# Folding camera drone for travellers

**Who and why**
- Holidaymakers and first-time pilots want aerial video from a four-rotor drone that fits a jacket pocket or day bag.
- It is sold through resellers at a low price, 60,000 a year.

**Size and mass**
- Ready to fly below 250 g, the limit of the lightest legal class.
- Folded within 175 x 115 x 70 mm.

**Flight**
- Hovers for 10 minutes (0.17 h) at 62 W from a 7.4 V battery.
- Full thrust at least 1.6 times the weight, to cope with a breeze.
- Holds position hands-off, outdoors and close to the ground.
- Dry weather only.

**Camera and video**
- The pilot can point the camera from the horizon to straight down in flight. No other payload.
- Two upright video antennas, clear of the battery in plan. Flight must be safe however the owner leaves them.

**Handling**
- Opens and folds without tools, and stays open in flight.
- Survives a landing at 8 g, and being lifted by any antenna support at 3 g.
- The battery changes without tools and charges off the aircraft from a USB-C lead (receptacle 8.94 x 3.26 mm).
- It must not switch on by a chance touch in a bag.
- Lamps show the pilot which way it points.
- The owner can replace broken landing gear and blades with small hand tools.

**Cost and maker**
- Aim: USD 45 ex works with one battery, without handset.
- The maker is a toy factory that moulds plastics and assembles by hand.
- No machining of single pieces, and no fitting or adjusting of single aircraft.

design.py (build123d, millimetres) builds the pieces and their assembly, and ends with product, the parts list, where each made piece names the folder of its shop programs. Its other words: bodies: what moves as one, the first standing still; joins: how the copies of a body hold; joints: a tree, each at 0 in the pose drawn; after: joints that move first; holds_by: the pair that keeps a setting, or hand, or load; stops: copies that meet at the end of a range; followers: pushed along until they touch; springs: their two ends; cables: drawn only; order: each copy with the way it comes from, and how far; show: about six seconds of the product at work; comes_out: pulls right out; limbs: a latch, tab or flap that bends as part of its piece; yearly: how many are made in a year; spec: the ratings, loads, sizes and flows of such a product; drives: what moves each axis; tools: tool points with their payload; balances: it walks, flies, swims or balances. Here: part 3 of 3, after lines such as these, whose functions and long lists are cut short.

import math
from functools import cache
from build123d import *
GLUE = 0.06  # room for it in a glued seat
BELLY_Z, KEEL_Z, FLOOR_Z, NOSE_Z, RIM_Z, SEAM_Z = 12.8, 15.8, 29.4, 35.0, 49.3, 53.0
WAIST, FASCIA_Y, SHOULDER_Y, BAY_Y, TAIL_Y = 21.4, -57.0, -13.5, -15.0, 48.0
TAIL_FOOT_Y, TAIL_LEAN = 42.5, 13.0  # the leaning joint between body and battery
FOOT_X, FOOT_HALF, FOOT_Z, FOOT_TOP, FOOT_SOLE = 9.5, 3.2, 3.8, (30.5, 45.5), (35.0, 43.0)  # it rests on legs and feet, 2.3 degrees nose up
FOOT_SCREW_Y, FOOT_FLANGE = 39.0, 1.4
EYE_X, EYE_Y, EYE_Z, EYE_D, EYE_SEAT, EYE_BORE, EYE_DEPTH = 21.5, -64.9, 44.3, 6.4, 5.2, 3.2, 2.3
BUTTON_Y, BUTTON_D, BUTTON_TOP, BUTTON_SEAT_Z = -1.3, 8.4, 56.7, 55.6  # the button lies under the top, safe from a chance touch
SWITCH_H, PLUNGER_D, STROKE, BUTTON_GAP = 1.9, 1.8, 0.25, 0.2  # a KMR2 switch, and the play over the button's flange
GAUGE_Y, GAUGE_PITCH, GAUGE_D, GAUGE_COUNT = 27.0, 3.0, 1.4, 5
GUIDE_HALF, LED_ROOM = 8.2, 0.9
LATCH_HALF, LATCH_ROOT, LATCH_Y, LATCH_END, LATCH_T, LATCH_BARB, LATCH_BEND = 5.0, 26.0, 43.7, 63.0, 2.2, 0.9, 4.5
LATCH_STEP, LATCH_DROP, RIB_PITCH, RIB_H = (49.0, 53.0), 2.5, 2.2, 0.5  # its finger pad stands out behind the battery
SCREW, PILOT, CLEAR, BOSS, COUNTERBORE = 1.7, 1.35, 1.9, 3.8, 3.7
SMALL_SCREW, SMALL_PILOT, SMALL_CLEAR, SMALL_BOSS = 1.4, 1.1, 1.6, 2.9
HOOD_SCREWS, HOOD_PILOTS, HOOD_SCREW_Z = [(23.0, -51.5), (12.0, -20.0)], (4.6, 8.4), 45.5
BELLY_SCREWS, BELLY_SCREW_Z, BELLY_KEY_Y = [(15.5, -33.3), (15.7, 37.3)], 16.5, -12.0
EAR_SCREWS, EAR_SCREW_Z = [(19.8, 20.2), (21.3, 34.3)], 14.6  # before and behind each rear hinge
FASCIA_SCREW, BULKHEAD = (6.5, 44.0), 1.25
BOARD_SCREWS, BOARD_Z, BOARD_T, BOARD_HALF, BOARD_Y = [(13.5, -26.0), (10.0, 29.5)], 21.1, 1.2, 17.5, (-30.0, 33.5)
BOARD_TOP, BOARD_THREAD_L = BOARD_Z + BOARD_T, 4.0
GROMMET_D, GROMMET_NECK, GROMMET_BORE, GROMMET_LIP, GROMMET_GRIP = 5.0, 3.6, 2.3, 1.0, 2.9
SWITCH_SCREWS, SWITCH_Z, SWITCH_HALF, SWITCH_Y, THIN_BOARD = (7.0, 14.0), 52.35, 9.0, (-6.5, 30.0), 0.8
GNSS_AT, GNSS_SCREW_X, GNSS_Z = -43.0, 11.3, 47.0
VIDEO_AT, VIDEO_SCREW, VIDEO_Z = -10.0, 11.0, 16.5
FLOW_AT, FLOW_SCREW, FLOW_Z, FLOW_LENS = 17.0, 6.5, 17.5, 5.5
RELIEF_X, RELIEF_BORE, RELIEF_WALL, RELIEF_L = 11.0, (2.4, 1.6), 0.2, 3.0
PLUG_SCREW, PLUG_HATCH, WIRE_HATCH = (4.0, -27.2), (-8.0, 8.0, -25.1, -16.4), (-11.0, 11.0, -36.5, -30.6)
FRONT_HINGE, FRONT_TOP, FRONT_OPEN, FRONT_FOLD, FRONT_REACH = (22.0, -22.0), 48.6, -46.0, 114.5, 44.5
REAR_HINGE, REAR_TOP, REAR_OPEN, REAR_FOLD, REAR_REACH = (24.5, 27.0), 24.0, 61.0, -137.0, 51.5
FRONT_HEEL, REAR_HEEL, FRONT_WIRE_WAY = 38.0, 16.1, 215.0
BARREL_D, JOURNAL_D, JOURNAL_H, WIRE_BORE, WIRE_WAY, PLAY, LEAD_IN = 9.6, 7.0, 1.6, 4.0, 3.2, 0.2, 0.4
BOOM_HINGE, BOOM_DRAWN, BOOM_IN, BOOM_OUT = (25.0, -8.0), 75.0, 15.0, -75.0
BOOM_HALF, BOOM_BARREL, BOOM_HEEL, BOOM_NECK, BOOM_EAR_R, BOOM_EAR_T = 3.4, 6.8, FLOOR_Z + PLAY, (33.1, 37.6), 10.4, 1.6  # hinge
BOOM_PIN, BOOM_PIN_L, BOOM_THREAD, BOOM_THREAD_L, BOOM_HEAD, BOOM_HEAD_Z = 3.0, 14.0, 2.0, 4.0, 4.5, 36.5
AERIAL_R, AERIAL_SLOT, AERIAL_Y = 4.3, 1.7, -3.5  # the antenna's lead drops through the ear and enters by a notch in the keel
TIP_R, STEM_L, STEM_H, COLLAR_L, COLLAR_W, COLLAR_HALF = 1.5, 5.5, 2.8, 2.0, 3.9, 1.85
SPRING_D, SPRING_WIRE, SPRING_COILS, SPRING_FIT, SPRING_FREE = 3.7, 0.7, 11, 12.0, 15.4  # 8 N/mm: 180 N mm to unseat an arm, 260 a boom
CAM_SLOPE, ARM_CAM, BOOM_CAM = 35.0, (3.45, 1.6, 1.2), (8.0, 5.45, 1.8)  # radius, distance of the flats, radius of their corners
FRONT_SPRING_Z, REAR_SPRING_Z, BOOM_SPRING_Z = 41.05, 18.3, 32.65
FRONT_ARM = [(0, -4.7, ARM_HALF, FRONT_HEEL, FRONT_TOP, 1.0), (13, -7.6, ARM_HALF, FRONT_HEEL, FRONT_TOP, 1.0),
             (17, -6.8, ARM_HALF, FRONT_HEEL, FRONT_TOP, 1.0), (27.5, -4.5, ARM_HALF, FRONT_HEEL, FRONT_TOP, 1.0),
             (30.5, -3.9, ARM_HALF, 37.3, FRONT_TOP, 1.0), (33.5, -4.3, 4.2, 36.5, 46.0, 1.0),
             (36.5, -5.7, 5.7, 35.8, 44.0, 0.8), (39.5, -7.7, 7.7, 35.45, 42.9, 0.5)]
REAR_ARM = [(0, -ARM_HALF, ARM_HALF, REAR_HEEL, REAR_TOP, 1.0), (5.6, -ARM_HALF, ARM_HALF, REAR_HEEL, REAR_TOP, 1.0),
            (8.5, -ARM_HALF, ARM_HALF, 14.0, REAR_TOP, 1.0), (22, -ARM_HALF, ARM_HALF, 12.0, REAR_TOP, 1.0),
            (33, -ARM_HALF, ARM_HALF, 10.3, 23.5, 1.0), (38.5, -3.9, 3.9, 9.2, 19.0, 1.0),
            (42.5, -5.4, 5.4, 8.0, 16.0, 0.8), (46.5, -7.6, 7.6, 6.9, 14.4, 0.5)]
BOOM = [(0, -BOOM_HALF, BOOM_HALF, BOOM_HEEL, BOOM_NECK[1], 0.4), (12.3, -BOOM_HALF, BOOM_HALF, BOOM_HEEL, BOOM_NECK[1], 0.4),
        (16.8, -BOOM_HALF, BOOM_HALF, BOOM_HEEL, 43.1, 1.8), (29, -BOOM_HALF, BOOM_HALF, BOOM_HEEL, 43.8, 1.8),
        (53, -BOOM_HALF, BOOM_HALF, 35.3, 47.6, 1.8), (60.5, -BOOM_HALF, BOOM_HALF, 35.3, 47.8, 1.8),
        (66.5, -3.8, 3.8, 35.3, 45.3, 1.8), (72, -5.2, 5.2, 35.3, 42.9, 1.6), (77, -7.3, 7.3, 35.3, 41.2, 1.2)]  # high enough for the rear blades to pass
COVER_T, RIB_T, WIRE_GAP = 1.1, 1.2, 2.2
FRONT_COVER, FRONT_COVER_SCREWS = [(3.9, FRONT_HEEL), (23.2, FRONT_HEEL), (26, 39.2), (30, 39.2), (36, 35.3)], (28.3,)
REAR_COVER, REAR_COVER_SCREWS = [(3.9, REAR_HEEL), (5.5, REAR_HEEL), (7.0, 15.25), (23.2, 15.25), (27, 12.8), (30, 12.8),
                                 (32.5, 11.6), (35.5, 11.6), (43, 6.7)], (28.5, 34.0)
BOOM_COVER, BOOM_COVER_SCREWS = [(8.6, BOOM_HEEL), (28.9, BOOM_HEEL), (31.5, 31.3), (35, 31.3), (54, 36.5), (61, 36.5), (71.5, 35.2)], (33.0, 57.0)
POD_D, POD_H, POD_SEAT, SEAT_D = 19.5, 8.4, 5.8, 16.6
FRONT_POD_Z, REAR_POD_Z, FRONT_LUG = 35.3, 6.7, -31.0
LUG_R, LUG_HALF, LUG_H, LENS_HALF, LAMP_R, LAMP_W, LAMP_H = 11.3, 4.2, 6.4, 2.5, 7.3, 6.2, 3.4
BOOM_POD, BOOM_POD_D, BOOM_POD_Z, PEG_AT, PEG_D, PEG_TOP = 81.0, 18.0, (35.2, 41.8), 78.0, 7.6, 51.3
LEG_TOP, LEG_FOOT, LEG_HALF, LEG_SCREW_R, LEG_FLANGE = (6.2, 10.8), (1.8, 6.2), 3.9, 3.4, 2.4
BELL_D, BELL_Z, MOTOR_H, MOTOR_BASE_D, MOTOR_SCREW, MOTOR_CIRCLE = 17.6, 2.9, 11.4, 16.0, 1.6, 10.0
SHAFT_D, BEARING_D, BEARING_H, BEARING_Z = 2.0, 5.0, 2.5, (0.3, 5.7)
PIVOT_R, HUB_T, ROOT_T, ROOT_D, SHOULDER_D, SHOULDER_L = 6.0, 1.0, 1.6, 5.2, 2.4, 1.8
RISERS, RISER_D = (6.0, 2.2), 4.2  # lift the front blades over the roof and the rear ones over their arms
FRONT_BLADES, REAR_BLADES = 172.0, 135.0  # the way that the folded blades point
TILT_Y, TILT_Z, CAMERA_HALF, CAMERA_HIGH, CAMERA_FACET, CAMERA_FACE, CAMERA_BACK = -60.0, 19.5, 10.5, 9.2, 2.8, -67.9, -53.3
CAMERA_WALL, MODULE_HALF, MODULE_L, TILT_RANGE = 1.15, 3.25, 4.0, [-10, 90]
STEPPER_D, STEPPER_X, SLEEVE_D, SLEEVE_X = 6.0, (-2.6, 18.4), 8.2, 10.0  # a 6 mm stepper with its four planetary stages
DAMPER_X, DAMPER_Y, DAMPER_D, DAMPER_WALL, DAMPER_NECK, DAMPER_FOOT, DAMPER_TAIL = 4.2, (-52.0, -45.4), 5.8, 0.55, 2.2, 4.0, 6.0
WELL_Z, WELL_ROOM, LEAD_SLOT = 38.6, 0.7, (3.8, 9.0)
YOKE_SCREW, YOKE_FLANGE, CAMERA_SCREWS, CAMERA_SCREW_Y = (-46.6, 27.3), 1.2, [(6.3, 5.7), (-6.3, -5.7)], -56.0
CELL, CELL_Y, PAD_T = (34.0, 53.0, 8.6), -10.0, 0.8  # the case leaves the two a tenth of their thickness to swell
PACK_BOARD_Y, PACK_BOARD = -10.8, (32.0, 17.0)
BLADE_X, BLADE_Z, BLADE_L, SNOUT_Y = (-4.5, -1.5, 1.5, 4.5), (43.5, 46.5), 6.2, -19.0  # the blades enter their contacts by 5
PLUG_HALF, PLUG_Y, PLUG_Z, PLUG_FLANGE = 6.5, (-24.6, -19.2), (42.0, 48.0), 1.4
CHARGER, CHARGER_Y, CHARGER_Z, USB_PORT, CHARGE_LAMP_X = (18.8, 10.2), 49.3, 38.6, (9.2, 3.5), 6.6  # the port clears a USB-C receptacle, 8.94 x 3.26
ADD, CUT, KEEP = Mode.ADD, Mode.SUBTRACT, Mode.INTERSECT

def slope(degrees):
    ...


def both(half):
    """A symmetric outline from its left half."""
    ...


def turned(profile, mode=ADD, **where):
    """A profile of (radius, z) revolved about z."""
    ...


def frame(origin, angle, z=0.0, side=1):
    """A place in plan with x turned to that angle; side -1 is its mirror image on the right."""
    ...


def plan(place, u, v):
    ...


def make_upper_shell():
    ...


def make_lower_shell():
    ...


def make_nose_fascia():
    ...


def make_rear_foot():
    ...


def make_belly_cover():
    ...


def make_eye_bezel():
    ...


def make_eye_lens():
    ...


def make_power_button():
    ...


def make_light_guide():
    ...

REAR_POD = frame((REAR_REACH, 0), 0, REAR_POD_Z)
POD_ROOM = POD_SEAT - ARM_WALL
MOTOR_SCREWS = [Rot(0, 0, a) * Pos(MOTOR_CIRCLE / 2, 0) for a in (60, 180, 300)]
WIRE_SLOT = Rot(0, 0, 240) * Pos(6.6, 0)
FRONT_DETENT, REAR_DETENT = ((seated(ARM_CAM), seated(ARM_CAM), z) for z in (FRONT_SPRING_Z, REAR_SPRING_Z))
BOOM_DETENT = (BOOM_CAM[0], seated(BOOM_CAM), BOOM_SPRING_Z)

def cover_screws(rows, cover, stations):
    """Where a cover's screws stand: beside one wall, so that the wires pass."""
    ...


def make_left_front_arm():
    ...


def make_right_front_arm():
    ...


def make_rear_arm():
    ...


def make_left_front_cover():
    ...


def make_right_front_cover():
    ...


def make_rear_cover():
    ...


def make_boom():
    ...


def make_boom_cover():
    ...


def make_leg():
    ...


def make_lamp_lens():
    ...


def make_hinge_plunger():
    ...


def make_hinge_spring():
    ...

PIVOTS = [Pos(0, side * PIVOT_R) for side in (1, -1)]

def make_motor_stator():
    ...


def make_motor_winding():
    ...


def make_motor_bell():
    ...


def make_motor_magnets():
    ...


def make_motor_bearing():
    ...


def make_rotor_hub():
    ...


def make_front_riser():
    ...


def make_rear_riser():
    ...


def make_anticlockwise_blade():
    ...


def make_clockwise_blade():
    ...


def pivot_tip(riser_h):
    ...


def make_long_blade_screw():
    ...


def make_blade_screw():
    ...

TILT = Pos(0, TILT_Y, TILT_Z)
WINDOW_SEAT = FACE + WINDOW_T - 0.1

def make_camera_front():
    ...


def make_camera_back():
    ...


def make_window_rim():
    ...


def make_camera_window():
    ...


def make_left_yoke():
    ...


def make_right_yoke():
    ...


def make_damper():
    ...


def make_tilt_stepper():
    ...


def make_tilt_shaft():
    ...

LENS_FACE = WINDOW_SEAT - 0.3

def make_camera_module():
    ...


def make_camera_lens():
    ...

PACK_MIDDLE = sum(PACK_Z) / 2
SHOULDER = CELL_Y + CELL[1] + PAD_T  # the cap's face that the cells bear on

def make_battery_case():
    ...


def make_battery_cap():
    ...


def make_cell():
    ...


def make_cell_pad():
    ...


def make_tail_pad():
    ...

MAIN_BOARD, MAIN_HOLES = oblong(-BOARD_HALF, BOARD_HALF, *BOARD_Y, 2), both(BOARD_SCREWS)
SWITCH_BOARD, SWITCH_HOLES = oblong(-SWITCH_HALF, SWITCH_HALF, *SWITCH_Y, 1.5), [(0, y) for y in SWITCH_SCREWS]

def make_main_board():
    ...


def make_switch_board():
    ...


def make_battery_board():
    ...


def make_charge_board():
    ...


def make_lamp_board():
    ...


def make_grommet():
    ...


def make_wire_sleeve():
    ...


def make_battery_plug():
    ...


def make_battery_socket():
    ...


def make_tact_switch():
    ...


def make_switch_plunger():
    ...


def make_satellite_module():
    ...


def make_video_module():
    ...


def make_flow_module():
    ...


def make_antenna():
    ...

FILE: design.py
# ---------------------------------------------------------------- standard parts


def pan_screw(d, length, head_d, head_h, point):
    with BuildPart() as screw:
        turned([(0, -length), (d / 2 - point / 2.2, -length), (d / 2, point - length), (d / 2, 0), (head_d / 2, 0),
                (head_d / 2, head_h, head_h / 2.2), (0, head_h)])
        with Locations((0, 0, head_h)):
            Box(head_d / 2, 0.35, head_h, mode=CUT)
            Box(0.35, head_d / 2, head_h, mode=CUT)
    return screw.part


def shoulder_screw(shoulder, grip, d, length, head_d, head_h):
    with BuildPart() as screw:
        turned([(0, -grip - length), (d / 4, -grip - length), (d / 2, 0.8 - grip - length), (d / 2, -grip),
                (shoulder / 2, -grip), (shoulder / 2, 0), (head_d / 2, 0), (head_d / 2, head_h, 0.5), (0, head_h)])
        with BuildSketch(Plane.XY.offset(head_h)):
            RegularPolygon(shoulder / 3, 6, major_radius=False)
        extrude(amount=-head_h, mode=CUT)
    return screw.part


# ---------------------------------------------------------------- where everything stands

SIDES = (1, -1)
UPWARD, REARWARD, FORWARD = Rot(180, 0, 0), Rot(90, 0, 0), Rot(-90, 0, 0)  # the way that a screw's shank points
FRONTS = [frame(FRONT_HINGE, FRONT_OPEN, side=s) for s in SIDES]
REARS = [frame(REAR_HINGE, REAR_OPEN, side=s) for s in SIDES]
BOOMS = [frame(BOOM_HINGE, BOOM_DRAWN, side=s) for s in SIDES]
ARMS, ARM_TOPS = FRONTS + REARS, [FRONT_TOP, FRONT_TOP, REAR_TOP, REAR_TOP]
DETENTS = [FRONT_DETENT] * 2 + [REAR_DETENT] * 2 + [BOOM_DETENT] * 2
PLUNGERS = [root * Pos(tip, 0, z) * Rot(180 * (root in BOOMS), 0, 0) for root, (tip, _, z) in zip(ARMS + BOOMS, DETENTS)]
PODS = [arm * frame((FRONT_REACH, 0), s * FRONT_LUG, FRONT_POD_Z) for arm, s in zip(FRONTS, SIDES)] + [arm * REAR_POD for arm in REARS]
SEATS = [pod * Pos(0, 0, POD_SEAT) for pod in PODS]
ROTORS = [Pos(seat.position) * frame((0, 0), angle, side=s)
          for seat, angle, s in zip(SEATS, (FRONT_BLADES, FRONT_BLADES, REAR_BLADES, REAR_BLADES), SIDES * 2)]
HUBS = [rotor * Pos(0, 0, MOTOR_H + RISERS[k // 2]) for k, rotor in enumerate(ROTORS)]
BLADES = [[hub * pivot * Pos(0, 0, HUB_T) for pivot in PIVOTS] for hub in HUBS]
EYES = [Pos(s * EYE_X, EYE_Y, EYE_Z) * REARWARD for s in SIDES]
LAMPS = [pod * Pos(LAMP_R, 0, COVER_T + LAMP_H / 2) * Rot(0, 90, 0) * Rot(0, 0, 90) for pod in PODS]
LAMPS += [eye * Pos(0, 0, -EYE_DEPTH - THIN_BOARD) for eye in EYES]
RELIEF_OFF = GLUE + RELIEF_WALL + RELIEF_BORE[1] / 2
RELIEFS = [frame(at, angle, BOARD_Z + BOARD_T / 2, s)
           for at, angle in (((RELIEF_X, BOARD_Y[0] - RELIEF_OFF), 180), ((BOARD_HALF + RELIEF_OFF, REAR_HINGE[1]), -90)) for s in SIDES]
CELL_Z = [PACK_MIDDLE - CELL[2], PACK_MIDDLE]
LIMB_SCREWS = [arm * Pos(s, side * y, z) * UPWARD
               for arm, side, limb in [(arm, side, (FRONT_ARM, FRONT_COVER, FRONT_COVER_SCREWS)) for arm, side in zip(FRONTS, SIDES)]
               + [(arm, 1, (REAR_ARM, REAR_COVER, REAR_COVER_SCREWS)) for arm in REARS]
               + [(arm, 1, (BOOM, BOOM_COVER, BOOM_COVER_SCREWS)) for arm in BOOMS] for s, y, z in cover_screws(*limb)]

if __name__ == "__main__":
    rear_arm, rear_cover, boom, boom_cover, leg = make_rear_arm(), make_rear_cover(), make_boom(), make_boom_cover(), make_leg()
    rear_foot = make_rear_foot()
    lamp_lens, lamp_board, eye_bezel, eye_lens = make_lamp_lens(), make_lamp_board(), make_eye_bezel(), make_eye_lens()
    plunger, spring, antenna = make_hinge_plunger(), make_hinge_spring(), make_antenna()
    stator, winding, bell, magnets, bearing = make_motor_stator(), make_motor_winding(), make_motor_bell(), make_motor_magnets(), make_motor_bearing()
    hub, clockwise, anticlockwise = make_rotor_hub(), make_clockwise_blade(), make_anticlockwise_blade()
    front_riser, rear_riser, long_blade_screw, blade_screw = make_front_riser(), make_rear_riser(), make_long_blade_screw(), make_blade_screw()
    damper, grommet, sleeve, cell = make_damper(), make_grommet(), make_wire_sleeve(), make_cell()
    boom_screw = shoulder_screw(BOOM_PIN, BOOM_PIN_L, BOOM_THREAD, BOOM_THREAD_L, BOOM_HEAD, 1.1)
    board_screw = shoulder_screw(GROMMET_BORE, GROMMET_GRIP, SCREW, BOARD_THREAD_L, GROMMET_D, 1.0)
    shell_screw, leg_screw = (pan_screw(SCREW, length, 3.2, 1.4, 1.4) for length in (5, 7))
    short_screw, cover_screw = (pan_screw(SMALL_SCREW, length, 2.7, 1.15, 1.1) for length in (3.5, 4))
    tail_pad, motor_screw = make_tail_pad(), pan_screw(MOTOR_SCREW, 3, 3.2, 1.3, 0.2)
    assembly = Compound(children=[
        make_lower_shell(),  # Lower shell-1
        make_upper_shell(),  # Upper shell-1
        make_nose_fascia(),  # Nose fascia-1
        make_belly_cover(),  # Belly cover-1
        *[eye * Rot(0, 0, -45) * eye_bezel for eye in EYES],  # Eye bezel
        *[eye * eye_lens for eye in EYES],  # Eye lens
        Pos(0, BUTTON_Y, BUTTON_TOP) * make_power_button(),  # Power button-1
        Pos(0, GAUGE_Y, SWITCH_Z + THIN_BOARD + LED_ROOM) * make_light_guide(),  # Light guide-1
        FRONTS[0] * make_left_front_arm(),  # Left front arm-1
        FRONTS[1] * make_right_front_arm(),  # Right front arm-1
        FRONTS[0] * make_left_front_cover(),  # Left front cover-1
        FRONTS[1] * make_right_front_cover(),  # Right front cover-1
        *[pod * leg for pod in PODS[:2]],  # Leg
        *[Pos(s * FOOT_X, 0) * rear_foot for s in SIDES],  # Rear foot
        *[arm * rear_arm for arm in REARS],  # Rear arm
        *[arm * rear_cover for arm in REARS],  # Rear cover
        *[arm * boom for arm in BOOMS],  # Boom
        *[arm * boom_cover for arm in BOOMS],  # Boom cover
        *[arm * Pos(PEG_AT, 0, BOOM_POD_Z[0] + COVER_T) * antenna for arm in BOOMS],  # Antenna
        *[arm * Pos(0, 0, BOOM_HEAD_Z) * boom_screw for arm in BOOMS],  # Boom screw
        *[place * plunger for place in PLUNGERS],  # Hinge plunger
        *[place * Pos(STEM_L + COLLAR_L, 0) * Rot(0, 90, 0) * spring for place in PLUNGERS],  # Hinge spring
        *[pod * lamp_lens for pod in PODS],  # Lamp lens
        *[place * lamp_board for place in LAMPS],  # Lamp board
        *[seat * stator for seat in SEATS],  # Motor stator
        *[seat * winding for seat in SEATS],  # Motor winding
        *[seat * Pos(0, 0, z) * bearing for seat in SEATS for z in BEARING_Z],  # Motor bearing
        *[rotor * bell for rotor in ROTORS],  # Motor bell
        *[rotor * magnets for rotor in ROTORS],  # Motor magnets
        *[pod * at * Pos(0, 0, POD_ROOM) * UPWARD * motor_screw for pod in PODS for at in MOTOR_SCREWS],  # Motor screw
        *[rotor * Pos(0, 0, MOTOR_H) * front_riser for rotor in ROTORS[:2]],  # Front riser
        *[rotor * Pos(0, 0, MOTOR_H) * rear_riser for rotor in ROTORS[2:]],  # Rear riser
        *[place * hub for place in HUBS],  # Rotor hub
        *[at * Pos(0, 0, 0.1) * clockwise for at in BLADES[0] + BLADES[3]],  # Clockwise blade
        *[at * Pos(0, 0, 0.1) * anticlockwise for at in BLADES[1] + BLADES[2]],  # Anticlockwise blade
        *[at * Pos(0, 0, SHOULDER_L) * long_blade_screw for pair in BLADES[:2] for at in pair],  # Long blade screw
        *[at * Pos(0, 0, SHOULDER_L) * blade_screw for pair in BLADES[2:] for at in pair],  # Blade screw
        TILT * make_camera_front(),  # Camera front-1
        TILT * make_camera_back(),  # Camera back-1
        TILT * make_camera_module(),  # Camera module-1
        TILT * Pos(0, LENS_FACE + 1.2, 0) * REARWARD * make_camera_lens(),  # Camera lens-1
        TILT * Pos(0, WINDOW_SEAT, 0) * REARWARD * make_camera_window(),  # Camera window-1
        TILT * Pos(0, WINDOW_SEAT, 0) * REARWARD * make_window_rim(),  # Window rim-1
        make_tilt_stepper(),  # Tilt stepper-1
        TILT * make_tilt_shaft(),  # Tilt shaft-1
        make_left_yoke(),  # Left yoke-1
        make_right_yoke(),  # Right yoke-1
        *[Pos(s * DAMPER_X, y, WELL_Z) * damper for s in SIDES for y in DAMPER_Y],  # Damper
        Pos(0, 0, BOARD_Z) * make_main_board(),  # Main board-1
        *[Pos(*at, BOARD_Z) * grommet for at in MAIN_HOLES],  # Grommet
        *[place * sleeve for place in RELIEFS],  # Wire sleeve
        make_battery_plug(),  # Battery plug-1
        Pos(0, 0, SWITCH_Z) * make_switch_board(),  # Switch board-1
        Pos(0, BUTTON_Y, SWITCH_Z + THIN_BOARD) * make_tact_switch(),  # Power switch-1
        Pos(0, BUTTON_Y, SWITCH_Z + THIN_BOARD) * make_switch_plunger(),  # Switch plunger-1
        Pos(0, GNSS_AT, GNSS_Z) * make_satellite_module(),  # Satellite module-1
        Pos(0, VIDEO_AT, VIDEO_Z) * make_video_module(),  # Video module-1
        Pos(0, FLOW_AT, FLOW_Z) * make_flow_module(),  # Flow module-1
        make_battery_case(),  # Battery case-1
        make_battery_cap(),  # Battery cap-1
        *[Pos(0, CELL_Y, z) * cell for z in CELL_Z],  # Cell
        Pos(0, CELL_Y, PACK_MIDDLE) * REARWARD * make_cell_pad(),  # Cell pad-1
        *[Pos(0, SHOULDER, z + CELL[2] / 2) * REARWARD * tail_pad for z in CELL_Z],  # Tail pad
        Pos(0, CHARGER_Y, CHARGER_Z) * make_charge_board(),  # Charge board-1
        Pos(0, PACK_BOARD_Y, PACK_MIDDLE) * REARWARD * make_battery_board(),  # Battery board-1
        make_battery_socket(),  # Battery socket-1
        *[Pos(*at, HOOD_SCREW_Z) * UPWARD * shell_screw for at in both(HOOD_SCREWS)],  # Shell screw
        *[Pos(*at, BELLY_SCREW_Z) * UPWARD * shell_screw for at in both(BELLY_SCREWS)],  # Shell screw
        *[Pos(x, FASCIA_Y + BULKHEAD - 0.07, z) * FORWARD * shell_screw for x, z in both([FASCIA_SCREW])],  # Shell screw
        *[Pos(*at, EAR_SCREW_Z) * UPWARD * shell_screw for at in both(EAR_SCREWS)],  # Shell screw
        *[Pos(*at, PLUG_Z[0] + PLUG_FLANGE) * shell_screw for at in both([PLUG_SCREW])],  # Shell screw
        *[Pos(s * FOOT_X, FOOT_SCREW_Y, BELLY_Z - FOOT_FLANGE) * UPWARD * shell_screw for s in SIDES],  # Shell screw
        *[Pos(*at, BOARD_TOP + GROMMET_LIP - GROMMET_GRIP) * UPWARD * board_screw for at in MAIN_HOLES],  # Board screw
        *[place * cover_screw for place in LIMB_SCREWS],  # Cover screw
        *[TILT * Pos(x, CAMERA_SCREW_Y - TILT_Y, z) * FORWARD * cover_screw for x, z in CAMERA_SCREWS],  # Cover screw
        Pos(-YOKE_FLANGE, *YOKE_SCREW) * Rot(0, -90, 0) * cover_screw,  # Cover screw
        *[pod * Pos(LEG_SCREW_R, 0, -LEG_FLANGE) * UPWARD * leg_screw for pod in PODS[:2]],  # Leg screw
        *[Pos(*at, SWITCH_Z) * UPWARD * short_screw for at in SWITCH_HOLES],  # Module screw
        *[Pos(s * GNSS_SCREW_X, GNSS_AT, GNSS_Z + THIN_BOARD) * short_screw for s in SIDES],  # Module screw
        *[Pos(0, VIDEO_AT + s * VIDEO_SCREW, VIDEO_Z + THIN_BOARD) * short_screw for s in SIDES],  # Module screw
        *[Pos(s * FLOW_SCREW, FLOW_AT, FLOW_Z + THIN_BOARD) * short_screw for s in SIDES],  # Module screw
    ])

# ---------------------------------------------------------------- the product

CORNERS = ["left front", "right front", "left rear", "right rear"]
HANDS = ["left", "right"]
ARM_COPIES = ["Left front arm-1", "Right front arm-1", "Rear arm-1", "Rear arm-2"]
COVER_COPIES = ["Left front cover-1", "Right front cover-1", "Rear cover-1", "Rear cover-2"]
BLADE_COPIES = [[f"{name} blade-{n}" for n in pair] for name, pair in
                (("Clockwise", (1, 2)), ("Anticlockwise", (1, 2)), ("Anticlockwise", (3, 4)), ("Clockwise", (3, 4)))]
PIVOT_COPIES = [[f"{name}-{n}" for n in pair] for name in ("Long blade screw", "Blade screw") for pair in ((1, 2), (3, 4))]
RISER_COPIES = [f"{name} riser-{n}" for name in ("Front", "Rear") for n in (1, 2)]
LIMB_NAMES = [f"{corner} arm" for corner in CORNERS] + [f"{hand} boom" for hand in HANDS]
LIMB_SCREW_COPIES = [[f"Cover screw-{n}" for n in numbers] for numbers in ((1,), (2,), (3, 4), (5, 6), (7, 8), (9, 10))]
CAM_COPIES = ["Lower shell-1"] * 2 + ["Belly cover-1"] * 2 + ["Lower shell-1"] * 2
FOLDS = [FRONT_FOLD, FRONT_FOLD, REAR_FOLD, REAR_FOLD]
UP, DOWN, AHEAD, ASTERN = [0, 0, 1], [0, 0, -1], [0, -1, 0], [0, 1, 0]
TURNS = [[0, 0, s] for s in SIDES * 2]  # mirrored axes, so that left and right share their angles
SPINS = [-1, -1, 1, 1]  # about those axes: diagonal rotors turn the same way
BEND = 3.1
STOWED = BOOM_DRAWN - REAR_BLADES  # the rear blades point along the boom
BLADE_SWING = [-14.5, 236]  # until a blade meets its twin


def copies(name, first, last):
    return [f"{name}-{n}" for n in range(first, last + 1)]


def share(name, k, count=1):
    """The k-th set of that many copies."""
    return copies(name, k * count + 1, (k + 1) * count)


def point(place, x=0.0, y=0.0, z=0.0):
    return [round(v, 3) for v in (place * Pos(x, y, z)).position]


def heading(place):
    return [round(v, 5) for v in place.x_axis.direction]


def made(name, material="PC-ABS", finish="#3b3c3e plastic", **more):
    return {name: {"folder": name.lower().replace(" ", "_"), "material": material, "finish": finish, **more}}


def unit(name, sold_as, material, finish, grams, **more):
    return {name: {"bought": sold_as, "material": material, "finish": finish, "grams": grams, **more}}


def tapped(places, z0, z1):
    return [{"male": False, "d": MOTOR_SCREW, "pitch": 0.35, "from": point(at, z=z0), "to": point(at, z=z1)} for at in places]


def forming(d, grip, length):
    """The thread of a shoulder screw, which cuts its own way."""
    return [{"male": True, "d": d, "pitch": -0.45 * d, "from": [0, 0, -grip], "to": [0, 0, -grip - length]}]


def put(what, way=None, travel=15, **more):
    return {"put": what if isinstance(what, list) else [what], **({"from": way, "travel": travel} if way else {}), **more}


def rotor_steps(k):
    return [put(what, UP) for what in (RISER_COPIES[k], share("Rotor hub", k), BLADE_COPIES[k], PIVOT_COPIES[k])]


def cable(d, colour, points):
    """A cable along straight runs between (body, point) pairs, bent at each to a radius of BEND diameters."""
    spots = [Vector(*p) for _, p in points]
    runs = [(b - a).normalized() for a, b in zip(spots, spots[1:])]
    through = [(points[0][0], spots[0], runs[0])]
    for (body, _), corner, before, after in zip(points[1:], spots[1:], runs, runs[1:]):
        reach = max(BEND * d * slope(before.get_angle(after) / 2), 0.3)
        through += [(body, corner - before * reach, before), (body, corner + after * reach, after)]
    through.append((points[-1][0], spots[-1], runs[-1]))
    return {"d": d, "finish": f"{colour} plastic", "through": [[body, [round(v, 2) for v in p], [round(v, 3) for v in way]] for body, p, way in through]}


def tangents(points):
    spots = [Vector(*p) for _, p in points]
    runs = [(b - a).normalized() for a, b in zip(spots, spots[1:])]
    return [(a + b).normalized() for a, b in zip(runs[:1] + runs, runs + runs[-1:])]


def harness(d, colours, points, ends=None, flat=False):
    """One wire of each colour along the same way, side by side or in a round bundle; ends: where each goes on to."""
    count, across, wires = len(colours), Vector(1, 0, 0), [[] for _ in colours]
    radius = d / 2 / math.sin(math.pi / count)
    for (body, p), way in zip(points, tangents(points)):
        across = (across - way * across.dot(way)).normalized()
        for n, wire in enumerate(wires):
            shift = across * (d * (n - (count - 1) / 2)) if flat else across.rotate(Axis((0, 0, 0), way), 360 * n / count) * radius
            wire.append((body, tuple(Vector(*p) + shift)))
    return [cable(d, colour, wire + (ends[n] if ends else [])) for n, (colour, wire) in enumerate(zip(colours, wires))]


def on_frame(side, *points):
    return [("frame", [side * x, y, z]) for x, y, z in points]


# Pads and sockets of the main board, the paired pads for the left side only. All are reached from below; a socket is given with the way that its mouth faces, and its series.
# No two plugs are alike: JST SH with three ways (flow), four (video), five (switch) and six (satellite), and the smaller JST SUR for the stepper
PHASE_PADS, PHASE_PITCH, LAMP_PADS, LAMP_PITCH = [(15.7, -8.25), (15.7, 15.75)], 4.0, [(15.9, -17.5), (15.9, 23.6)], 1.8
SOCKETS = {"satellite": (-4.6, -26.7, -90, "SH"), "tilt": (4.9, -27.8, -90, "SUR"), "switch": (-12.5, 4.6, -90, "SH"), "video": (12.5, 4.6, 180, "SH"),
           "flow": (0, 30.2, 90, "SH")}
PLUGS, PAIR = {"SH": (4.3, 1.5), "SUR": (2.8, 0.9)}, ("red", "black")  # where the wires leave a plug: from its socket's middle, and under the board
AERIAL_PAD, INLET_Y, RIBBON_Y = (-5.6, 31.3), -16.0, SWITCH_Y[0] + 1.6
BLADE_NETS = ["VBAT", "MID", "NTC", "GND"]
CELL_TABS = [(-13, 4.8), (13, 4.8), (13, -4.8), (-13, -4.8)]  # on the battery board: plus, the two that join the cells, minus
CHARGE_NETS, CHARGE_PITCH = ["VBAT", "MID", "GND"], 1.6
CHARGE_PADS, CHARGE_LANDS = (4.6, -3.4), (9.0, 0.0)  # where its three wires leave the charge board, and lie on the battery board

def arm_way(k, start, lift):
    """From a pod along the arm, over the spring, up through the journal, and down past the main board's edge.
    The wires lie free from the pod to their sleeve and are laid with the arm half folded, so that they share the fold's twist."""
    arm, low, high = ARMS[k], PODS[k].position.Z, ARM_TOPS[k] + JOURNAL_H + 1.1 + lift * (k > 1)
    sleeve = plan(RELIEFS[k - k % 2], lift, 0)
    if k < 2:
        hand, inward, level = SIDES[k], frame(FRONT_HINGE, FRONT_WIRE_WAY), FRONT_SPRING_Z + 3.8
        run = [(FRONT_REACH - 9.2, -0.7, low + 2.8 + 0.5 * lift), (30.6, -1.45, 41.6 + lift), (26.6, -1.45, level - 1 + lift), (23.6, 0, level + lift)]
        home = [(*plan(inward, 9, lift), high), (9.4 - 1.4 * lift, -33.4, 40), (*sleeve, 26), (*sleeve, 17.5 + lift), (16.6, -27.6, 17.5 + lift)]
    else:
        hand, level = 1, REAR_SPRING_Z + 2.75
        run = [(REAR_REACH - 7.7, -0.9, low + 2.1 + 0.2 * lift), (35.6, -1.4, 14.2 + lift), (26.6, -1.4, level - 0.6 + lift), (23.6, 0, level + lift)]
        home = [(*sleeve, high), (*sleeve, 17.5 + lift)]
    spots = start + [point(arm, s, hand * y, z) for s, y, z in [*run, (lift, 0, level + lift)]]
    return [(LIMB_NAMES[k], p) for p in spots] + [("frame", point(arm, lift, 0, high))] + on_frame(SIDES[k % 2], *home)


def to_holes(k, middle, pitch, count, level):
    x, y = middle
    return [on_frame(SIDES[k % 2], (x, y + shift, level), (x, y + shift, BOARD_Z)) for shift in ((n - (count - 1) / 2) * pitch for n in range(count))]


def arm_wires(k):
    pod, hand, lift = PODS[k], -1 if k == 1 else 1, 1.1
    x, y, _ = point(WIRE_SLOT)
    motor = [point(pod, x, hand * y, z) for z in (POD_SEAT + 2.6, 2.1)]
    lamp = [point(pod, u, v * hand, z) for u, v, z in ((LAMP_R, -2, 2.6), (4.9, -2.5, 2.0), (-3, -2.6, 2.0))]
    return (harness(0.7, ("black", "grey", "white"), arm_way(k, motor, 0), to_holes(k, PHASE_PADS[k // 2], PHASE_PITCH, 3, 17.5))
            + harness(0.45, PAIR, arm_way(k, lamp, lift), to_holes(k, LAMP_PADS[k // 2], LAMP_PITCH, 2, 17.5 + lift)))


def eye_wires(k):
    way = on_frame(SIDES[k], (EYE_X - 2, EYE_Y + EYE_DEPTH + THIN_BOARD, EYE_Z), (17.6, -58.6, 44.8), (17.4, -53.5, 44.8), (15, -39, 39), (8.6, -35.6, 39),
                   (8.6, -35.6, 18.6), (17.4, -28.4, 18.6))
    return harness(0.45, PAIR, way, to_holes(k, LAMP_PADS[0], LAMP_PITCH, 2, 18.6))


def antenna_lead(k):
    run = [(PEG_AT - 2.25, 0, 38.2), (66, -1.3, 39.5), (57, -1.35, 41), (31.5, -1.35, 38), (28.6, 0, 37.4), (17, 0, 36), (12, 0, 35.2), (7.6, 0, 34.7),
           (AERIAL_R, 0, 33.8), (AERIAL_R, 0, 26.4)]
    x, y = BOOM_HINGE
    loop = [(16.3, AERIAL_Y, KEEL_Z + 0.7), (16.3, 12, 14.8), (10.6, 12, 14.8), (12.6, VIDEO_AT + 10.8, 17.5)]  # lets the belly cover be lifted
    return cable(0.8, "black", [(f"{HANDS[k]} boom", point(BOOMS[k], *p)) for p in run]
                 + on_frame(SIDES[k], (x + 0.6, y + 7.6, 21.6), (x - 1, AERIAL_Y + 0.3, KEEL_Z + 0.7), *loop, (9, VIDEO_AT + 10.8, VIDEO_Z + 1.3)))


def yoke_way(side, x):
    """From a drum along the yoke, up its post and between the dampers into the nose, and down the hatch at x."""
    return (on_frame(side, (17.3, -46.9, TILT_Z), (15, -44.7, TILT_Z), (0.5, -44.9, TILT_Z), (0.5, -45, 24.5), (0.5, -43.2, 26.5), (0.5, -43.2, 29.4),
                     (0.6, -45.2, 33), (0.6, -46.4, 41.6)) + on_frame(1, (x, -34.6, 41.6)))


def to_socket(name, *way):
    """The last of a way, and on into the plug in a socket of the main board."""
    x, y, facing, series = SOCKETS[name]
    end, under = PLUGS[series]
    return on_frame(1, *way, *[(*plan(frame((x, y), facing), end + out, 0), BOARD_Z - under) for out in (3.2, 0)])


def plug_leads():
    """The plug hangs on soft leads, so that the battery's push and shake pass the main board by."""
    y = sum(PLUG_Y) / 2
    return [cable(d, colour, on_frame(1, (x, y, PLUG_Z[0]), (x, y, 36), (x, INLET_Y - 2.4, 28), (x, INLET_Y, 24.6), (x, INLET_Y, BOARD_TOP)))
            for x, d, colour in zip(BLADE_X, (2.0, 0.7, 0.7, 2.0), ("red", "blue", "white", "black"))]


def charge_leads():
    """From the charge board between the tail pads, along the groove between the cells, and round the battery board's edge."""
    side, front, leads = CELL[0] / 2 - 0.15, PACK_BOARD_Y - THIN_BOARD - 0.3, []
    for n, colour in enumerate(("red", "blue", "black"), -1):
        z, start = PACK_MIDDLE + 0.62 * n, (CHARGE_PADS[0] + n * CHARGE_PITCH, CHARGER_Y + CHARGE_PADS[1], CHARGER_Z + THIN_BOARD + 0.3)
        way = [start, (start[0] + 1.4, SHOULDER - PAD_T / 2, z), (side + 0.9, SHOULDER - PAD_T / 2, z), (side, front - 0.5, z),
               (CHARGE_LANDS[0] + 3, front - 0.3, PACK_MIDDLE + n * CHARGE_PITCH), (CHARGE_LANDS[0], front, PACK_MIDDLE + n * CHARGE_PITCH)]
        leads.append(cable(0.6, colour, [("battery", p) for p in way]))
    return leads


MOTOR = "outrunner motor 1404, 4600 rpm/V, 2S, 8 A"
STEPPER = "micro stepper motor 6 x 21 with planetary gearbox 256:1, two phases of 30 ohm, 5 V"
CAMERA_MODULE = "compact camera module 6.5 x 6.5 x 4, fixed focus, 3.3 V"
SWITCH = "tactile switch KMR2, 4 N, 32 V 50 mA"
BLACK, DARK, GREEN = "#1c1c1d plastic", "#2f3032 plastic", "green plastic"

product = {
    "name": "Folding camera quadcopter",
    "yearly": 60000,
    "balances": True,
    "pieces": {
        **{k: v for name in ("Lower shell", "Upper shell", "Nose fascia", "Belly cover", "Left front arm", "Right front arm", "Left front cover",
                             "Right front cover", "Leg", "Rear foot", "Rear arm", "Rear cover", "Boom", "Boom cover", "Battery case", "Battery cap")
           for k, v in made(name).items()},
        **{k: v for name in ("Camera front", "Camera back", "Left yoke", "Right yoke") for k, v in made(name, finish=DARK).items()},
        **made("Eye bezel", "ABS", DARK), **made("Eye lens", "PC", "#55585c plastic"), **made("Lamp lens", "PC", "#3f4042 plastic"),
        **made("Power button", "PC", "white plastic"), **made("Light guide", "PC", BLACK),
        **made("Camera window", "acrylic", BLACK), **made("Window rim", "ABS", "chrome"),
        **made("Hinge plunger", "acetal (POM)", "white plastic"), **made("Hinge spring", "spring steel", "steel"),
        **made("Rotor hub", "aluminium 5052-H32", "black anodised"), **made("Clockwise blade", "PA6-GF30", DARK), **made("Anticlockwise blade", "PA6-GF30", DARK),
        **made("Front riser", "PA6-GF30", DARK), **made("Rear riser", "PA6-GF30", DARK),
        # All screws are zinc plated and black passivated; blade and motor screws carry a patch of thread lock
        **{k: v for name, tip in zip(("Long blade screw", "Blade screw"), map(pivot_tip, RISERS)) for k, v in made(
            name, "bolt steel 23MnB4", "blackened steel",
            threads=[{"male": True, "d": MOTOR_SCREW, "pitch": 0.35, "from": [0, 0, -SHOULDER_L - 0.4], "to": [0, 0, tip]}]).items()},
        **made("Damper", "silicone", "black rubber"), **made("Grommet", "silicone", "black rubber"),
        **made("Cell pad", "foam", "black foam"), **made("Tail pad", "foam", "black foam"),
        **{k: v for name in ("Main board", "Switch board", "Battery board", "Charge board", "Lamp board") for k, v in made(name, "FR4", GREEN).items()},
        **unit("Motor stator", MOTOR, "steel", "blackened steel", 3.1, threads=tapped(MOTOR_SCREWS, 0, 2)),
        **unit("Motor winding", MOTOR, "copper", "copper", 1.9),
        **unit("Motor bearing", MOTOR, "steel", "steel", 0.2),
        **unit("Motor bell", MOTOR, "aluminium", "#303133 paint", 2.6, threads=tapped(PIVOTS, MOTOR_H, MOTOR_H - 1.6)),
        **unit("Motor magnets", MOTOR, "steel", "nickel", 1.5),
        **unit("Tilt stepper", STEPPER, "steel", "steel", 2.4), **unit("Tilt shaft", STEPPER, "steel", "steel", 0.2),
        **unit("Camera module", CAMERA_MODULE, "PC", BLACK, 0.3), **unit("Camera lens", CAMERA_MODULE, "glass", "#2f6b4c plastic", 0.03),
        **unit("Satellite module", "GNSS module with 18 mm patch antenna and compass, 5 V", "ceramic", "#c9b38c plastic", 7.5),
        **unit("Video module", "Wi-Fi video module, 5 V 1.5 W", "FR4", "steel", 3.5),
        **unit("Flow module", "optical-flow sensor module, 3.3 V", "FR4", BLACK, 1.0),
        **unit("Antenna", "helical Wi-Fi antenna 4.5 x 13", "copper", "brass", 0.6),
        **unit("Cell", "lithium polymer pouch cell 863453, 3.7 V 1700 mAh, 15C steady, 20C for 10 s", "aluminium", "aluminium", 34),
        **unit("Wire sleeve", "heat-shrink sleeve, glue-lined, cut 3 long", "PVC", BLACK, 0.01),
        **unit("Battery plug", "blade battery plug with flange and leads, 4 poles, 3 mm pitch, 30 A", "brass", BLACK, 2.4),
        **unit("Battery socket", "blade battery socket, 4 poles, 3 mm pitch, 30 A", "brass", BLACK, 1.2),
        **unit("Power switch", SWITCH, "steel", "steel", 0.04), **unit("Switch plunger", SWITCH, "PA6", BLACK, 0.01),
        **unit("Boom screw", "thread-forming shoulder screw 3 x 14, thread 2 x 4", "steel", "blackened steel", 1.0,
               threads=forming(BOOM_THREAD, BOOM_PIN_L, BOOM_THREAD_L)),
        **unit("Board screw", "thread-forming grommet screw, shoulder 2.3 x 2.9, thread 1.7 x 4", "steel", "blackened steel", 0.3,
               threads=forming(SCREW, GROMMET_GRIP, BOARD_THREAD_L)),
        **{name: {"bought": size, "finish": "blackened steel"} for name, size in (
            ("Motor screw", "ISO7045 M1.6x3"), ("Shell screw", "TAPPING 1.7x5"), ("Leg screw", "TAPPING 1.7x7"),
            ("Cover screw", "TAPPING 1.4x4"), ("Module screw", "TAPPING 1.4x3.5"))},
    },
    "bodies": {
        "frame": ["Lower shell-1"],
        **{f"{corner} arm": [ARM_COPIES[k], COVER_COPIES[k], *LIMB_SCREW_COPIES[k], *share("Motor screw", k, 3), *share("Motor bearing", k, 2),
                             *[f"{name}-{k + 1}" for name in ("Motor stator", "Motor winding", "Lamp lens", "Lamp board", "Hinge spring")],
                             *[f"{name}-{k + 1}" for name in ("Leg", "Leg screw") if k < 2]] for k, corner in enumerate(CORNERS)},
        **{f"{name} detent": share("Hinge plunger", k) for k, name in enumerate(LIMB_NAMES)},
        **{f"{corner} rotor": [*share("Motor bell", k), *share("Motor magnets", k), RISER_COPIES[k], *share("Rotor hub", k), *PIVOT_COPIES[k]]
           for k, corner in enumerate(CORNERS)},
        **{f"{corner} blade {n + 1}": [BLADE_COPIES[k][n]] for k, corner in enumerate(CORNERS) for n in (0, 1)},
        **{f"{hand} boom": [*share("Boom", k), *share("Boom cover", k), *share("Antenna", k), *share("Hinge spring", 4 + k), *LIMB_SCREW_COPIES[4 + k]]
           for k, hand in enumerate(HANDS)},
        "camera": ["Camera front-1", "Camera back-1", "Camera module-1", "Camera lens-1", "Camera window-1", "Window rim-1", "Tilt shaft-1",
                   *copies("Cover screw", 11, 12)],
        "battery": ["Battery case-1", "Battery cap-1", "Battery board-1", "Battery socket-1", "Charge board-1", *copies("Cell", 1, 2), "Cell pad-1",
                    *copies("Tail pad", 1, 2)],
        "button": ["Power button-1"],
        "plunger": ["Switch plunger-1"],
    },
    "joins": [
        ["Upper shell-1", "Lower shell-1", "snap"], ["Battery cap-1", "Battery case-1", "weld"],
        ["Battery socket-1", "Battery board-1", "solder"], ["Power switch-1", "Switch board-1", "solder"],
        ["Cell-1", "Cell-2", "glue"], *[[f"Cell-{n}", foam, "glue"] for n in (1, 2) for foam in ("Cell pad-1", f"Tail pad-{n}")],
        ["Battery board-1", "Cell pad-1", "glue"], ["Charge board-1", "Battery cap-1", "glue"],
        *[[name, "Main board-1", "glue"] for name in copies("Wire sleeve", 1, 4)],
        *[[name, "Camera front-1", "glue"] for name in ("Camera window-1", "Window rim-1", "Camera module-1")], ["Tilt stepper-1", "Left yoke-1", "glue"],
        *[[f"Eye bezel-{n}", other, "glue"] for n in (1, 2) for other in ("Nose fascia-1", f"Eye lens-{n}", f"Lamp board-{n + 4}")],
    ],
    "joints": [
        # The rear blades pass under the booms wherever these stand
        *[{"name": f"{hand} boom", "type": "hinge", "on": "frame", "moves": f"{hand} boom", "at": point(BOOMS[k], z=BOOM_NECK[0]), "axis": TURNS[k],
           "range": [BOOM_OUT, BOOM_IN], "holds_by": [f"Hinge plunger-{k + 5}", "Lower shell-1"]} for k, hand in enumerate(HANDS)],
        # To pack it, the hand lays the rear blades along the boom and the boom against the body, and then folds the arms. Neither locks an arm
        *[{"name": f"{corner} fold", "type": "hinge", "on": "frame", "moves": f"{corner} arm", "at": point(ARMS[k], z=ARM_TOPS[k] - 4), "axis": TURNS[k],
           "range": sorted([0, FOLDS[k]]), "holds_by": [f"Hinge plunger-{k + 1}", CAM_COPIES[k]],
           "after": {f"{HANDS[k]} boom": BOOM_IN} if k < 2 else {f"{corner} rotor": STOWED}} for k, corner in enumerate(CORNERS)],
        *[{"name": f"{name} detent", "type": "slide", "on": name, "moves": f"{name} detent", "at": point(place, STEM_L),
           "axis": heading(place), "range": [round(s - tip, 2) for s in (home, cam[0])]}
          for name, place, (tip, home, _), cam in zip(LIMB_NAMES, PLUNGERS, DETENTS, [ARM_CAM] * 4 + [BOOM_CAM] * 2)],
        *[{"name": f"{corner} rotor", "type": "hinge", "on": f"{corner} arm", "moves": f"{corner} rotor", "at": point(SEATS[k], z=4), "axis": TURNS[k]}
          for k, corner in enumerate(CORNERS)],
        *[{"name": f"{corner} blade {n + 1}", "type": "hinge", "on": f"{corner} rotor", "moves": f"{corner} blade {n + 1}", "at": point(BLADES[k][n], z=0.9),
           "axis": [0, 0, SIDES[n]], "range": BLADE_SWING, "holds_by": "load"}
          for k, corner in enumerate(CORNERS) for n in (0, 1)],
        {"name": "camera tilt", "type": "hinge", "on": "frame", "moves": "camera", "at": point(TILT), "axis": [1, 0, 0], "range": TILT_RANGE},
        {"name": "battery", "type": "slide", "on": "frame", "moves": "battery", "at": [0, TAIL_FOOT_Y, PACK_MIDDLE], "axis": ASTERN,
         "range": [0, TAIL_FOOT_Y - SNOUT_Y], "comes_out": True, "holds_by": ["Lower shell-1", "Battery case-1"], "after": {"battery latch": LATCH_BEND}},
        # The switch's own dome lifts plunger and button back
        *[{"name": name, "type": "slide", "on": "frame", "moves": name, "at": [0, BUTTON_Y, BUTTON_SEAT_Z], "axis": DOWN, "range": [start, STROKE], **more}
          for name, start, more in (("button", -BUTTON_GAP, {"holds_by": "hand"}), ("plunger", 0, {}))],
    ],
    "limbs": [{"name": "battery latch", "of": "Lower shell-1", "at": [0, LATCH_ROOT, FLOOR_Z - LATCH_T / 2], "axis": [-1, 0, 0], "range": [0, LATCH_BEND],
               "box": [[-LATCH_HALF - 0.5, LATCH_ROOT + 0.5, FLOOR_Z - LATCH_DROP - LATCH_T - 0.5], [LATCH_HALF + 0.5, LATCH_END + 1, FLOOR_Z + 2]]}],
    "stops": [
        *[{"joint": f"{corner} fold", "at": at, "between": [ARM_COPIES[k], "Lower shell-1"]} for k, corner in enumerate(CORNERS) for at in (0, FOLDS[k])],
        *[{"joint": f"{hand} boom", "at": at, "between": [f"Boom-{k + 1}", "Lower shell-1"]} for k, hand in enumerate(HANDS) for at in (BOOM_OUT, BOOM_IN)],
        {"joint": "camera tilt", "at": TILT_RANGE[0], "between": ["Camera front-1", "Right yoke-1"]},
        {"joint": "battery", "at": 0, "between": ["Battery case-1", "Lower shell-1"]},
        {"joint": "button", "at": -BUTTON_GAP, "between": ["Power button-1", "Upper shell-1"]},
        {"joint": "plunger", "at": STROKE, "between": ["Switch plunger-1", "Power switch-1"]},
    ],
    "followers": [*[{"joint": f"{name} detent", "between": [f"Hinge plunger-{k + 1}", CAM_COPIES[k]], "toward": -1} for k, name in enumerate(LIMB_NAMES)],
                  {"joint": "plunger", "between": ["Switch plunger-1", "Power button-1"], "toward": -1}],
    "springs": [{"copy": f"Hinge spring-{k + 1}", "from": [f"{name} detent", point(PLUNGERS[k], STEM_L + COLLAR_L)],
                 "to": [name, point(PLUNGERS[k], STEM_L + COLLAR_L + SPRING_FIT)]} for k, name in enumerate(LIMB_NAMES)],
    # A motor of 4600 rpm/V gives 2.1 mN m an ampere: 8 mN m at 4.2 A, and 13 at 6.6 A while it speeds up.
    # A rotor takes 5 mN m to hover (0.63 N at 21,000 rpm) and 9 at full speed (1.1 N at 28,000 rpm): 1.8 times the weight in all
    "drives": [
        *[{"joint": f"{corner} rotor", "by": [f"Motor stator-{k + 1}", f"Motor bell-{k + 1}"], "rated": 0.008, "peak": 0.013, "speed": 168000, "brake": False}
          for k, corner in enumerate(CORNERS)],
        {"joint": "camera tilt", "by": ["Tilt stepper-1", "Tilt shaft-1"], "rated": 0.01, "peak": 0.015, "speed": 40, "brake": False},
    ],
    "tools": [{"on": "Camera front-1", "at": [0, CAMERA_FACE, TILT_Z], "payload_kg": 0}],
    # Rails: VBAT, 7.4 V (6.4 to 8.4) from the pack through its 30 A fusing, its protection, the 30 A blade plug on AWG 18 leads and the main switch;
    #        8.4 A in hover, 19 A at full speed, 27 A with all four motors at their limit. The cells give 25 A steadily and 34 A for 10 s.
    #        5 V 1.2 A from a step-down converter; 3.3 V 0.3 A behind that.
    # Power: the button closes the main switch; the processor holds it only after a press of 2 s, and drops it, and VBAT with it,
    #        unless a separate press follows within 3 s. Another press of 2 s switches off.
    # Charging: 5 V 2 A from the USB-C port in the pack's tail to a balancing step-up charger, 1 A into the cells by three wires.
    # Motors: a sensorless controller and three half bridges each (10 A) on VBAT, by three AWG 28 wires through the arm's journal. No brake, no encoder.
    #         Each controller limits its motor to 6.6 A by a 15 milliohm shunt, which its own amplifier reads at the pads, and reports a stall;
    #         the processor or the handset then stops all four.
    # Arm and eye lamps: 5 V through a resistor and a transistor, two wires each. Motor and lamp wires are soldered from below, with the belly cover off.
    # Tilt stepper: two bridges on 5 V, 0.17 A each, four AWG 32 wires; it homes on its upper stop. Camera: fine coaxial bundle to the video module.
    # Satellite module with compass: 5 V, serial and I2C, six wires. Video module: 5 V and serial; a coaxial lead to each boom.
    # Flow module: 3.3 V and the one serial line on which it reports, three wires. Button and gauge lamps: five-way ribbon with I2C.
    "cables": [
        *[wire for k in range(4) for wire in arm_wires(k)],
        *[wire for k in (0, 1) for wire in (*eye_wires(k), antenna_lead(k))],
        *plug_leads(), *charge_leads(),
        *harness(0.45, ("black", "grey"),
                 [("camera", point(TILT, *p)) for p in ((0, -4.6, MODULE_HALF), (0, -4.6, 5.6), (-7.3, -1, 5.6), (-7.6, 0, 0), (-11, 0, 0.3))]
                 + on_frame(-1, (17.3, TILT_Y, TILT_Z)) + yoke_way(-1, -1.6)
                 + on_frame(1, (-1.6, -34.6, 14.9), (9, -34.6, 14.9), (9, -28.6, 14.9), (-6, -28.6, 15.4), (-6, VIDEO_AT - 13, VIDEO_Z + 0.4))),
        *harness(0.4, ("blue", "yellow", *PAIR), on_frame(1, (17.3, TILT_Y + STEPPER_D / 2, TILT_Z)) + yoke_way(1, SOCKETS["tilt"][0]) + to_socket("tilt")),
        *harness(0.5, (*PAIR, "white", "yellow", "green", "blue"),
                 to_socket("satellite", (0, GNSS_AT + 10, GNSS_Z - 1.5), (-1, GNSS_AT + 13.2, GNSS_Z - 1.5), (-4.6, -33, 38))),
        *harness(0.5, ["white"] * 5, to_socket("switch", (0, RIBBON_Y, SWITCH_Z - 0.25), (0, -28, 52), (1.2, -31.4, 42), (1.2, -32, 16.3), (-13, -26, 15.4),
                                               (-15.6, -20, 15.4), (-12.5, -9, 16.4)), flat=True),
        # The leads of the belly cover's modules lie in loops, so that they are plugged before it is closed
        *harness(0.5, (*PAIR, "white", "yellow"),
                 to_socket("video", (6, VIDEO_AT + 12.5, VIDEO_Z + 1.7), (6, 9, 17.4), (-7.5, 9, 15.2), (-7.5, 4.4, 15.4), (-1, 4.6, 17))),
        *harness(0.5, (*PAIR, "white"),
                 to_socket("flow", (0, FLOW_AT + 6, FLOW_Z + 0.4), (0, 25.6, 17.2), (-5, 43.6, 15.2), (4, 43.6, 18.4))),
        cable(0.6, "grey", on_frame(1, (*AERIAL_PAD, BOARD_TOP), (-4, 34, 24), (5, 41, 24), (11, 43.5, 23), (12, 43.5, 16))),  # the radio's aerial, open at its end
        *[cable(0.9, colour, [("battery", (x, y, PACK_MIDDLE + z)) for y in (CELL_Y, (CELL_Y + PACK_BOARD_Y) / 2, PACK_BOARD_Y)])
          for colour, (x, z) in zip(("red", "blue", "blue", "black"), CELL_TABS)],
    ],
    "order": [
        *[{"group": f"{name} detent", "steps": [put(share("Hinge plunger", k)), put(share("Hinge spring", k), heading(PLUNGERS[k]))]}
          for k, name in enumerate(LIMB_NAMES)],
        *[{"group": f"{corner} arm", "steps": [
            put(ARM_COPIES[k]),
            put([*[f"Motor {part}-{k + 1}" for part in ("stator", "winding", "bell", "magnets")], *share("Motor bearing", k, 2)], UP),
            put(share("Motor screw", k, 3), DOWN), put(share("Lamp lens", k), DOWN), put(share("Lamp board", k), DOWN),
            put(f"@{corner} arm detent", DOWN), put(COVER_COPIES[k], DOWN), put(LIMB_SCREW_COPIES[k], DOWN),
            *([put(share("Leg", k), DOWN), put(share("Leg screw", k), DOWN, 45)] if k < 2 else rotor_steps(k))]} for k, corner in enumerate(CORNERS)],
        *[{"group": f"{hand} boom", "steps": [
            put(share("Boom", k)), put(share("Antenna", k), DOWN, 25), put(f"@{hand} boom detent", DOWN),
            put(share("Boom cover", k), DOWN), put(LIMB_SCREW_COPIES[4 + k], DOWN)]} for k, hand in enumerate(HANDS)],
        {"group": "nose", "steps": [put("Nose fascia-1"), put(copies("Eye bezel", 1, 2), AHEAD), put(copies("Eye lens", 1, 2), AHEAD),
                                    put(copies("Lamp board", 5, 6), ASTERN)]},
        {"group": "camera", "steps": [
            put("Camera front-1"), put(["Camera module-1", "Camera lens-1"], ASTERN),
            put("Camera window-1", AHEAD), put("Window rim-1", AHEAD), put(["Tilt stepper-1", "Tilt shaft-1"], ASTERN),
            put("Camera back-1", ASTERN), put(copies("Cover screw", 11, 12), ASTERN), put("Left yoke-1", [1, 0, 0], 25),
            put(copies("Damper", 1, 2), [-1, 0, 0]), put(copies("Damper", 3, 4), [-1, 0, 0]),
            put("Right yoke-1", [-1, 0, 0], 25), put("Cover screw-13", [-1, 0, 0], 25)]},
        {"group": "switch", "steps": [put("Switch board-1"), put(["Power switch-1", "Switch plunger-1"], UP)]},
        {"group": "top", "steps": [put("Upper shell-1"), put("Power button-1", DOWN), put("Light guide-1", DOWN), put("@switch", DOWN),
                                   put(copies("Module screw", 1, 2), DOWN)]},
        {"group": "main board", "steps": [put("Main board-1"), put(copies("Grommet", 1, 4), DOWN)]},
        {"group": "belly", "steps": [put("Belly cover-1"), put(["Video module-1", "Flow module-1"], UP), put(copies("Module screw", 5, 8), UP),
                                     put(copies("Rear foot", 1, 2), DOWN), put(copies("Shell screw", 17, 18), DOWN)]},
        # The tabs and the charger's wires are soldered in the open, before the cells go into their case
        {"group": "cells", "steps": [put("Cell-1"), put("Cell-2", UP), put("Cell pad-1", AHEAD), put(copies("Tail pad", 1, 2), ASTERN),
                                     put("Battery board-1", AHEAD), put("Battery socket-1", AHEAD)]},
        {"group": "charger", "steps": [put("Battery cap-1"), put("Charge board-1", AHEAD)]},
        {"group": "battery", "steps": [put("Battery case-1"), put("@cells", ASTERN, 70), put("@charger", ASTERN)]},
        put("Lower shell-1"), put("@nose", AHEAD, 20), put(copies("Shell screw", 9, 10), ASTERN, 12), put("@camera", DOWN, 30),
        put("@main board", DOWN, 30), put(copies("Board screw", 1, 4), DOWN), put("Battery plug-1", UP), put(copies("Shell screw", 15, 16), UP),
        put("Satellite module-1", UP), put(copies("Module screw", 3, 4), UP),
        put("@left front arm", UP, 25), put("@right front arm", UP, 25), put("@top", UP, 20), put(copies("Shell screw", 1, 4), DOWN, 40),
        put("@left rear arm", DOWN, 25), put("@right rear arm", DOWN, 25), put(copies("Wire sleeve", 1, 4), DOWN),
        put("@left boom", UP, 35), put("@right boom", UP, 35), put(copies("Boom screw", 1, 2), UP, 35),
        put("@belly", DOWN, 25), put([*copies("Shell screw", 5, 8), *copies("Shell screw", 11, 14)], DOWN),
        *rotor_steps(0), *rotor_steps(1), put("@battery", ASTERN, 80),
    ],
    "show": [
        {"move": {f"{hand} boom": BOOM_OUT for hand in HANDS}, "seconds": 0.8},
        {"move": {"button": STROKE}, "seconds": 0.1},
        {"light": True, "seconds": 0.1},
        {"move": {"button": 0, **{f"{corner} blade {n}": 90 for corner in CORNERS for n in (1, 2)}}, "seconds": 0.4},
        {"move": {**{f"{corner} rotor": spin * 1440 for corner, spin in zip(CORNERS, SPINS)}, "camera tilt": 90}, "seconds": 1.6, "steady": True},
        {"move": {**{f"{corner} rotor": spin * 2160 + STOWED * (spin > 0) for corner, spin in zip(CORNERS, SPINS)}, "camera tilt": 0},
         "seconds": 0.9, "steady": True},
        {"move": {f"{corner} blade {n}": 0 for corner in CORNERS for n in (1, 2)}, "seconds": 0.4},
        {"move": {f"{hand} boom": BOOM_IN for hand in HANDS}, "seconds": 0.6},
        {"move": {f"{corner} fold": REAR_FOLD for corner in CORNERS[2:]}, "seconds": 0.8},
        {"move": {f"{corner} fold": FRONT_FOLD for corner in CORNERS[:2]}, "seconds": 0.8},
    ],
    # Loads: full thrust, a landing at 8 g, lifting it by a boom at 3 g
    "spec": {"grams": 247, "size": [None, None, 57], "volts": 7.4, "watts": 62, "run_hours": 0.17,
             "loads": [*[{"on": f"Motor stator-{k + 1}", "newtons": 1.3, "way": UP} for k in range(4)],
                       *[{"on": f"Leg-{k + 1}", "newtons": 5, "way": UP, "at": point(PODS[k], sum(LEG_FOOT) / 2, z=-FRONT_POD_Z)} for k in (0, 1)],
                       {"on": "Boom-1", "newtons": 7, "way": UP, "at": point(BOOMS[0], PEG_AT, z=PEG_TOP)}]},
}
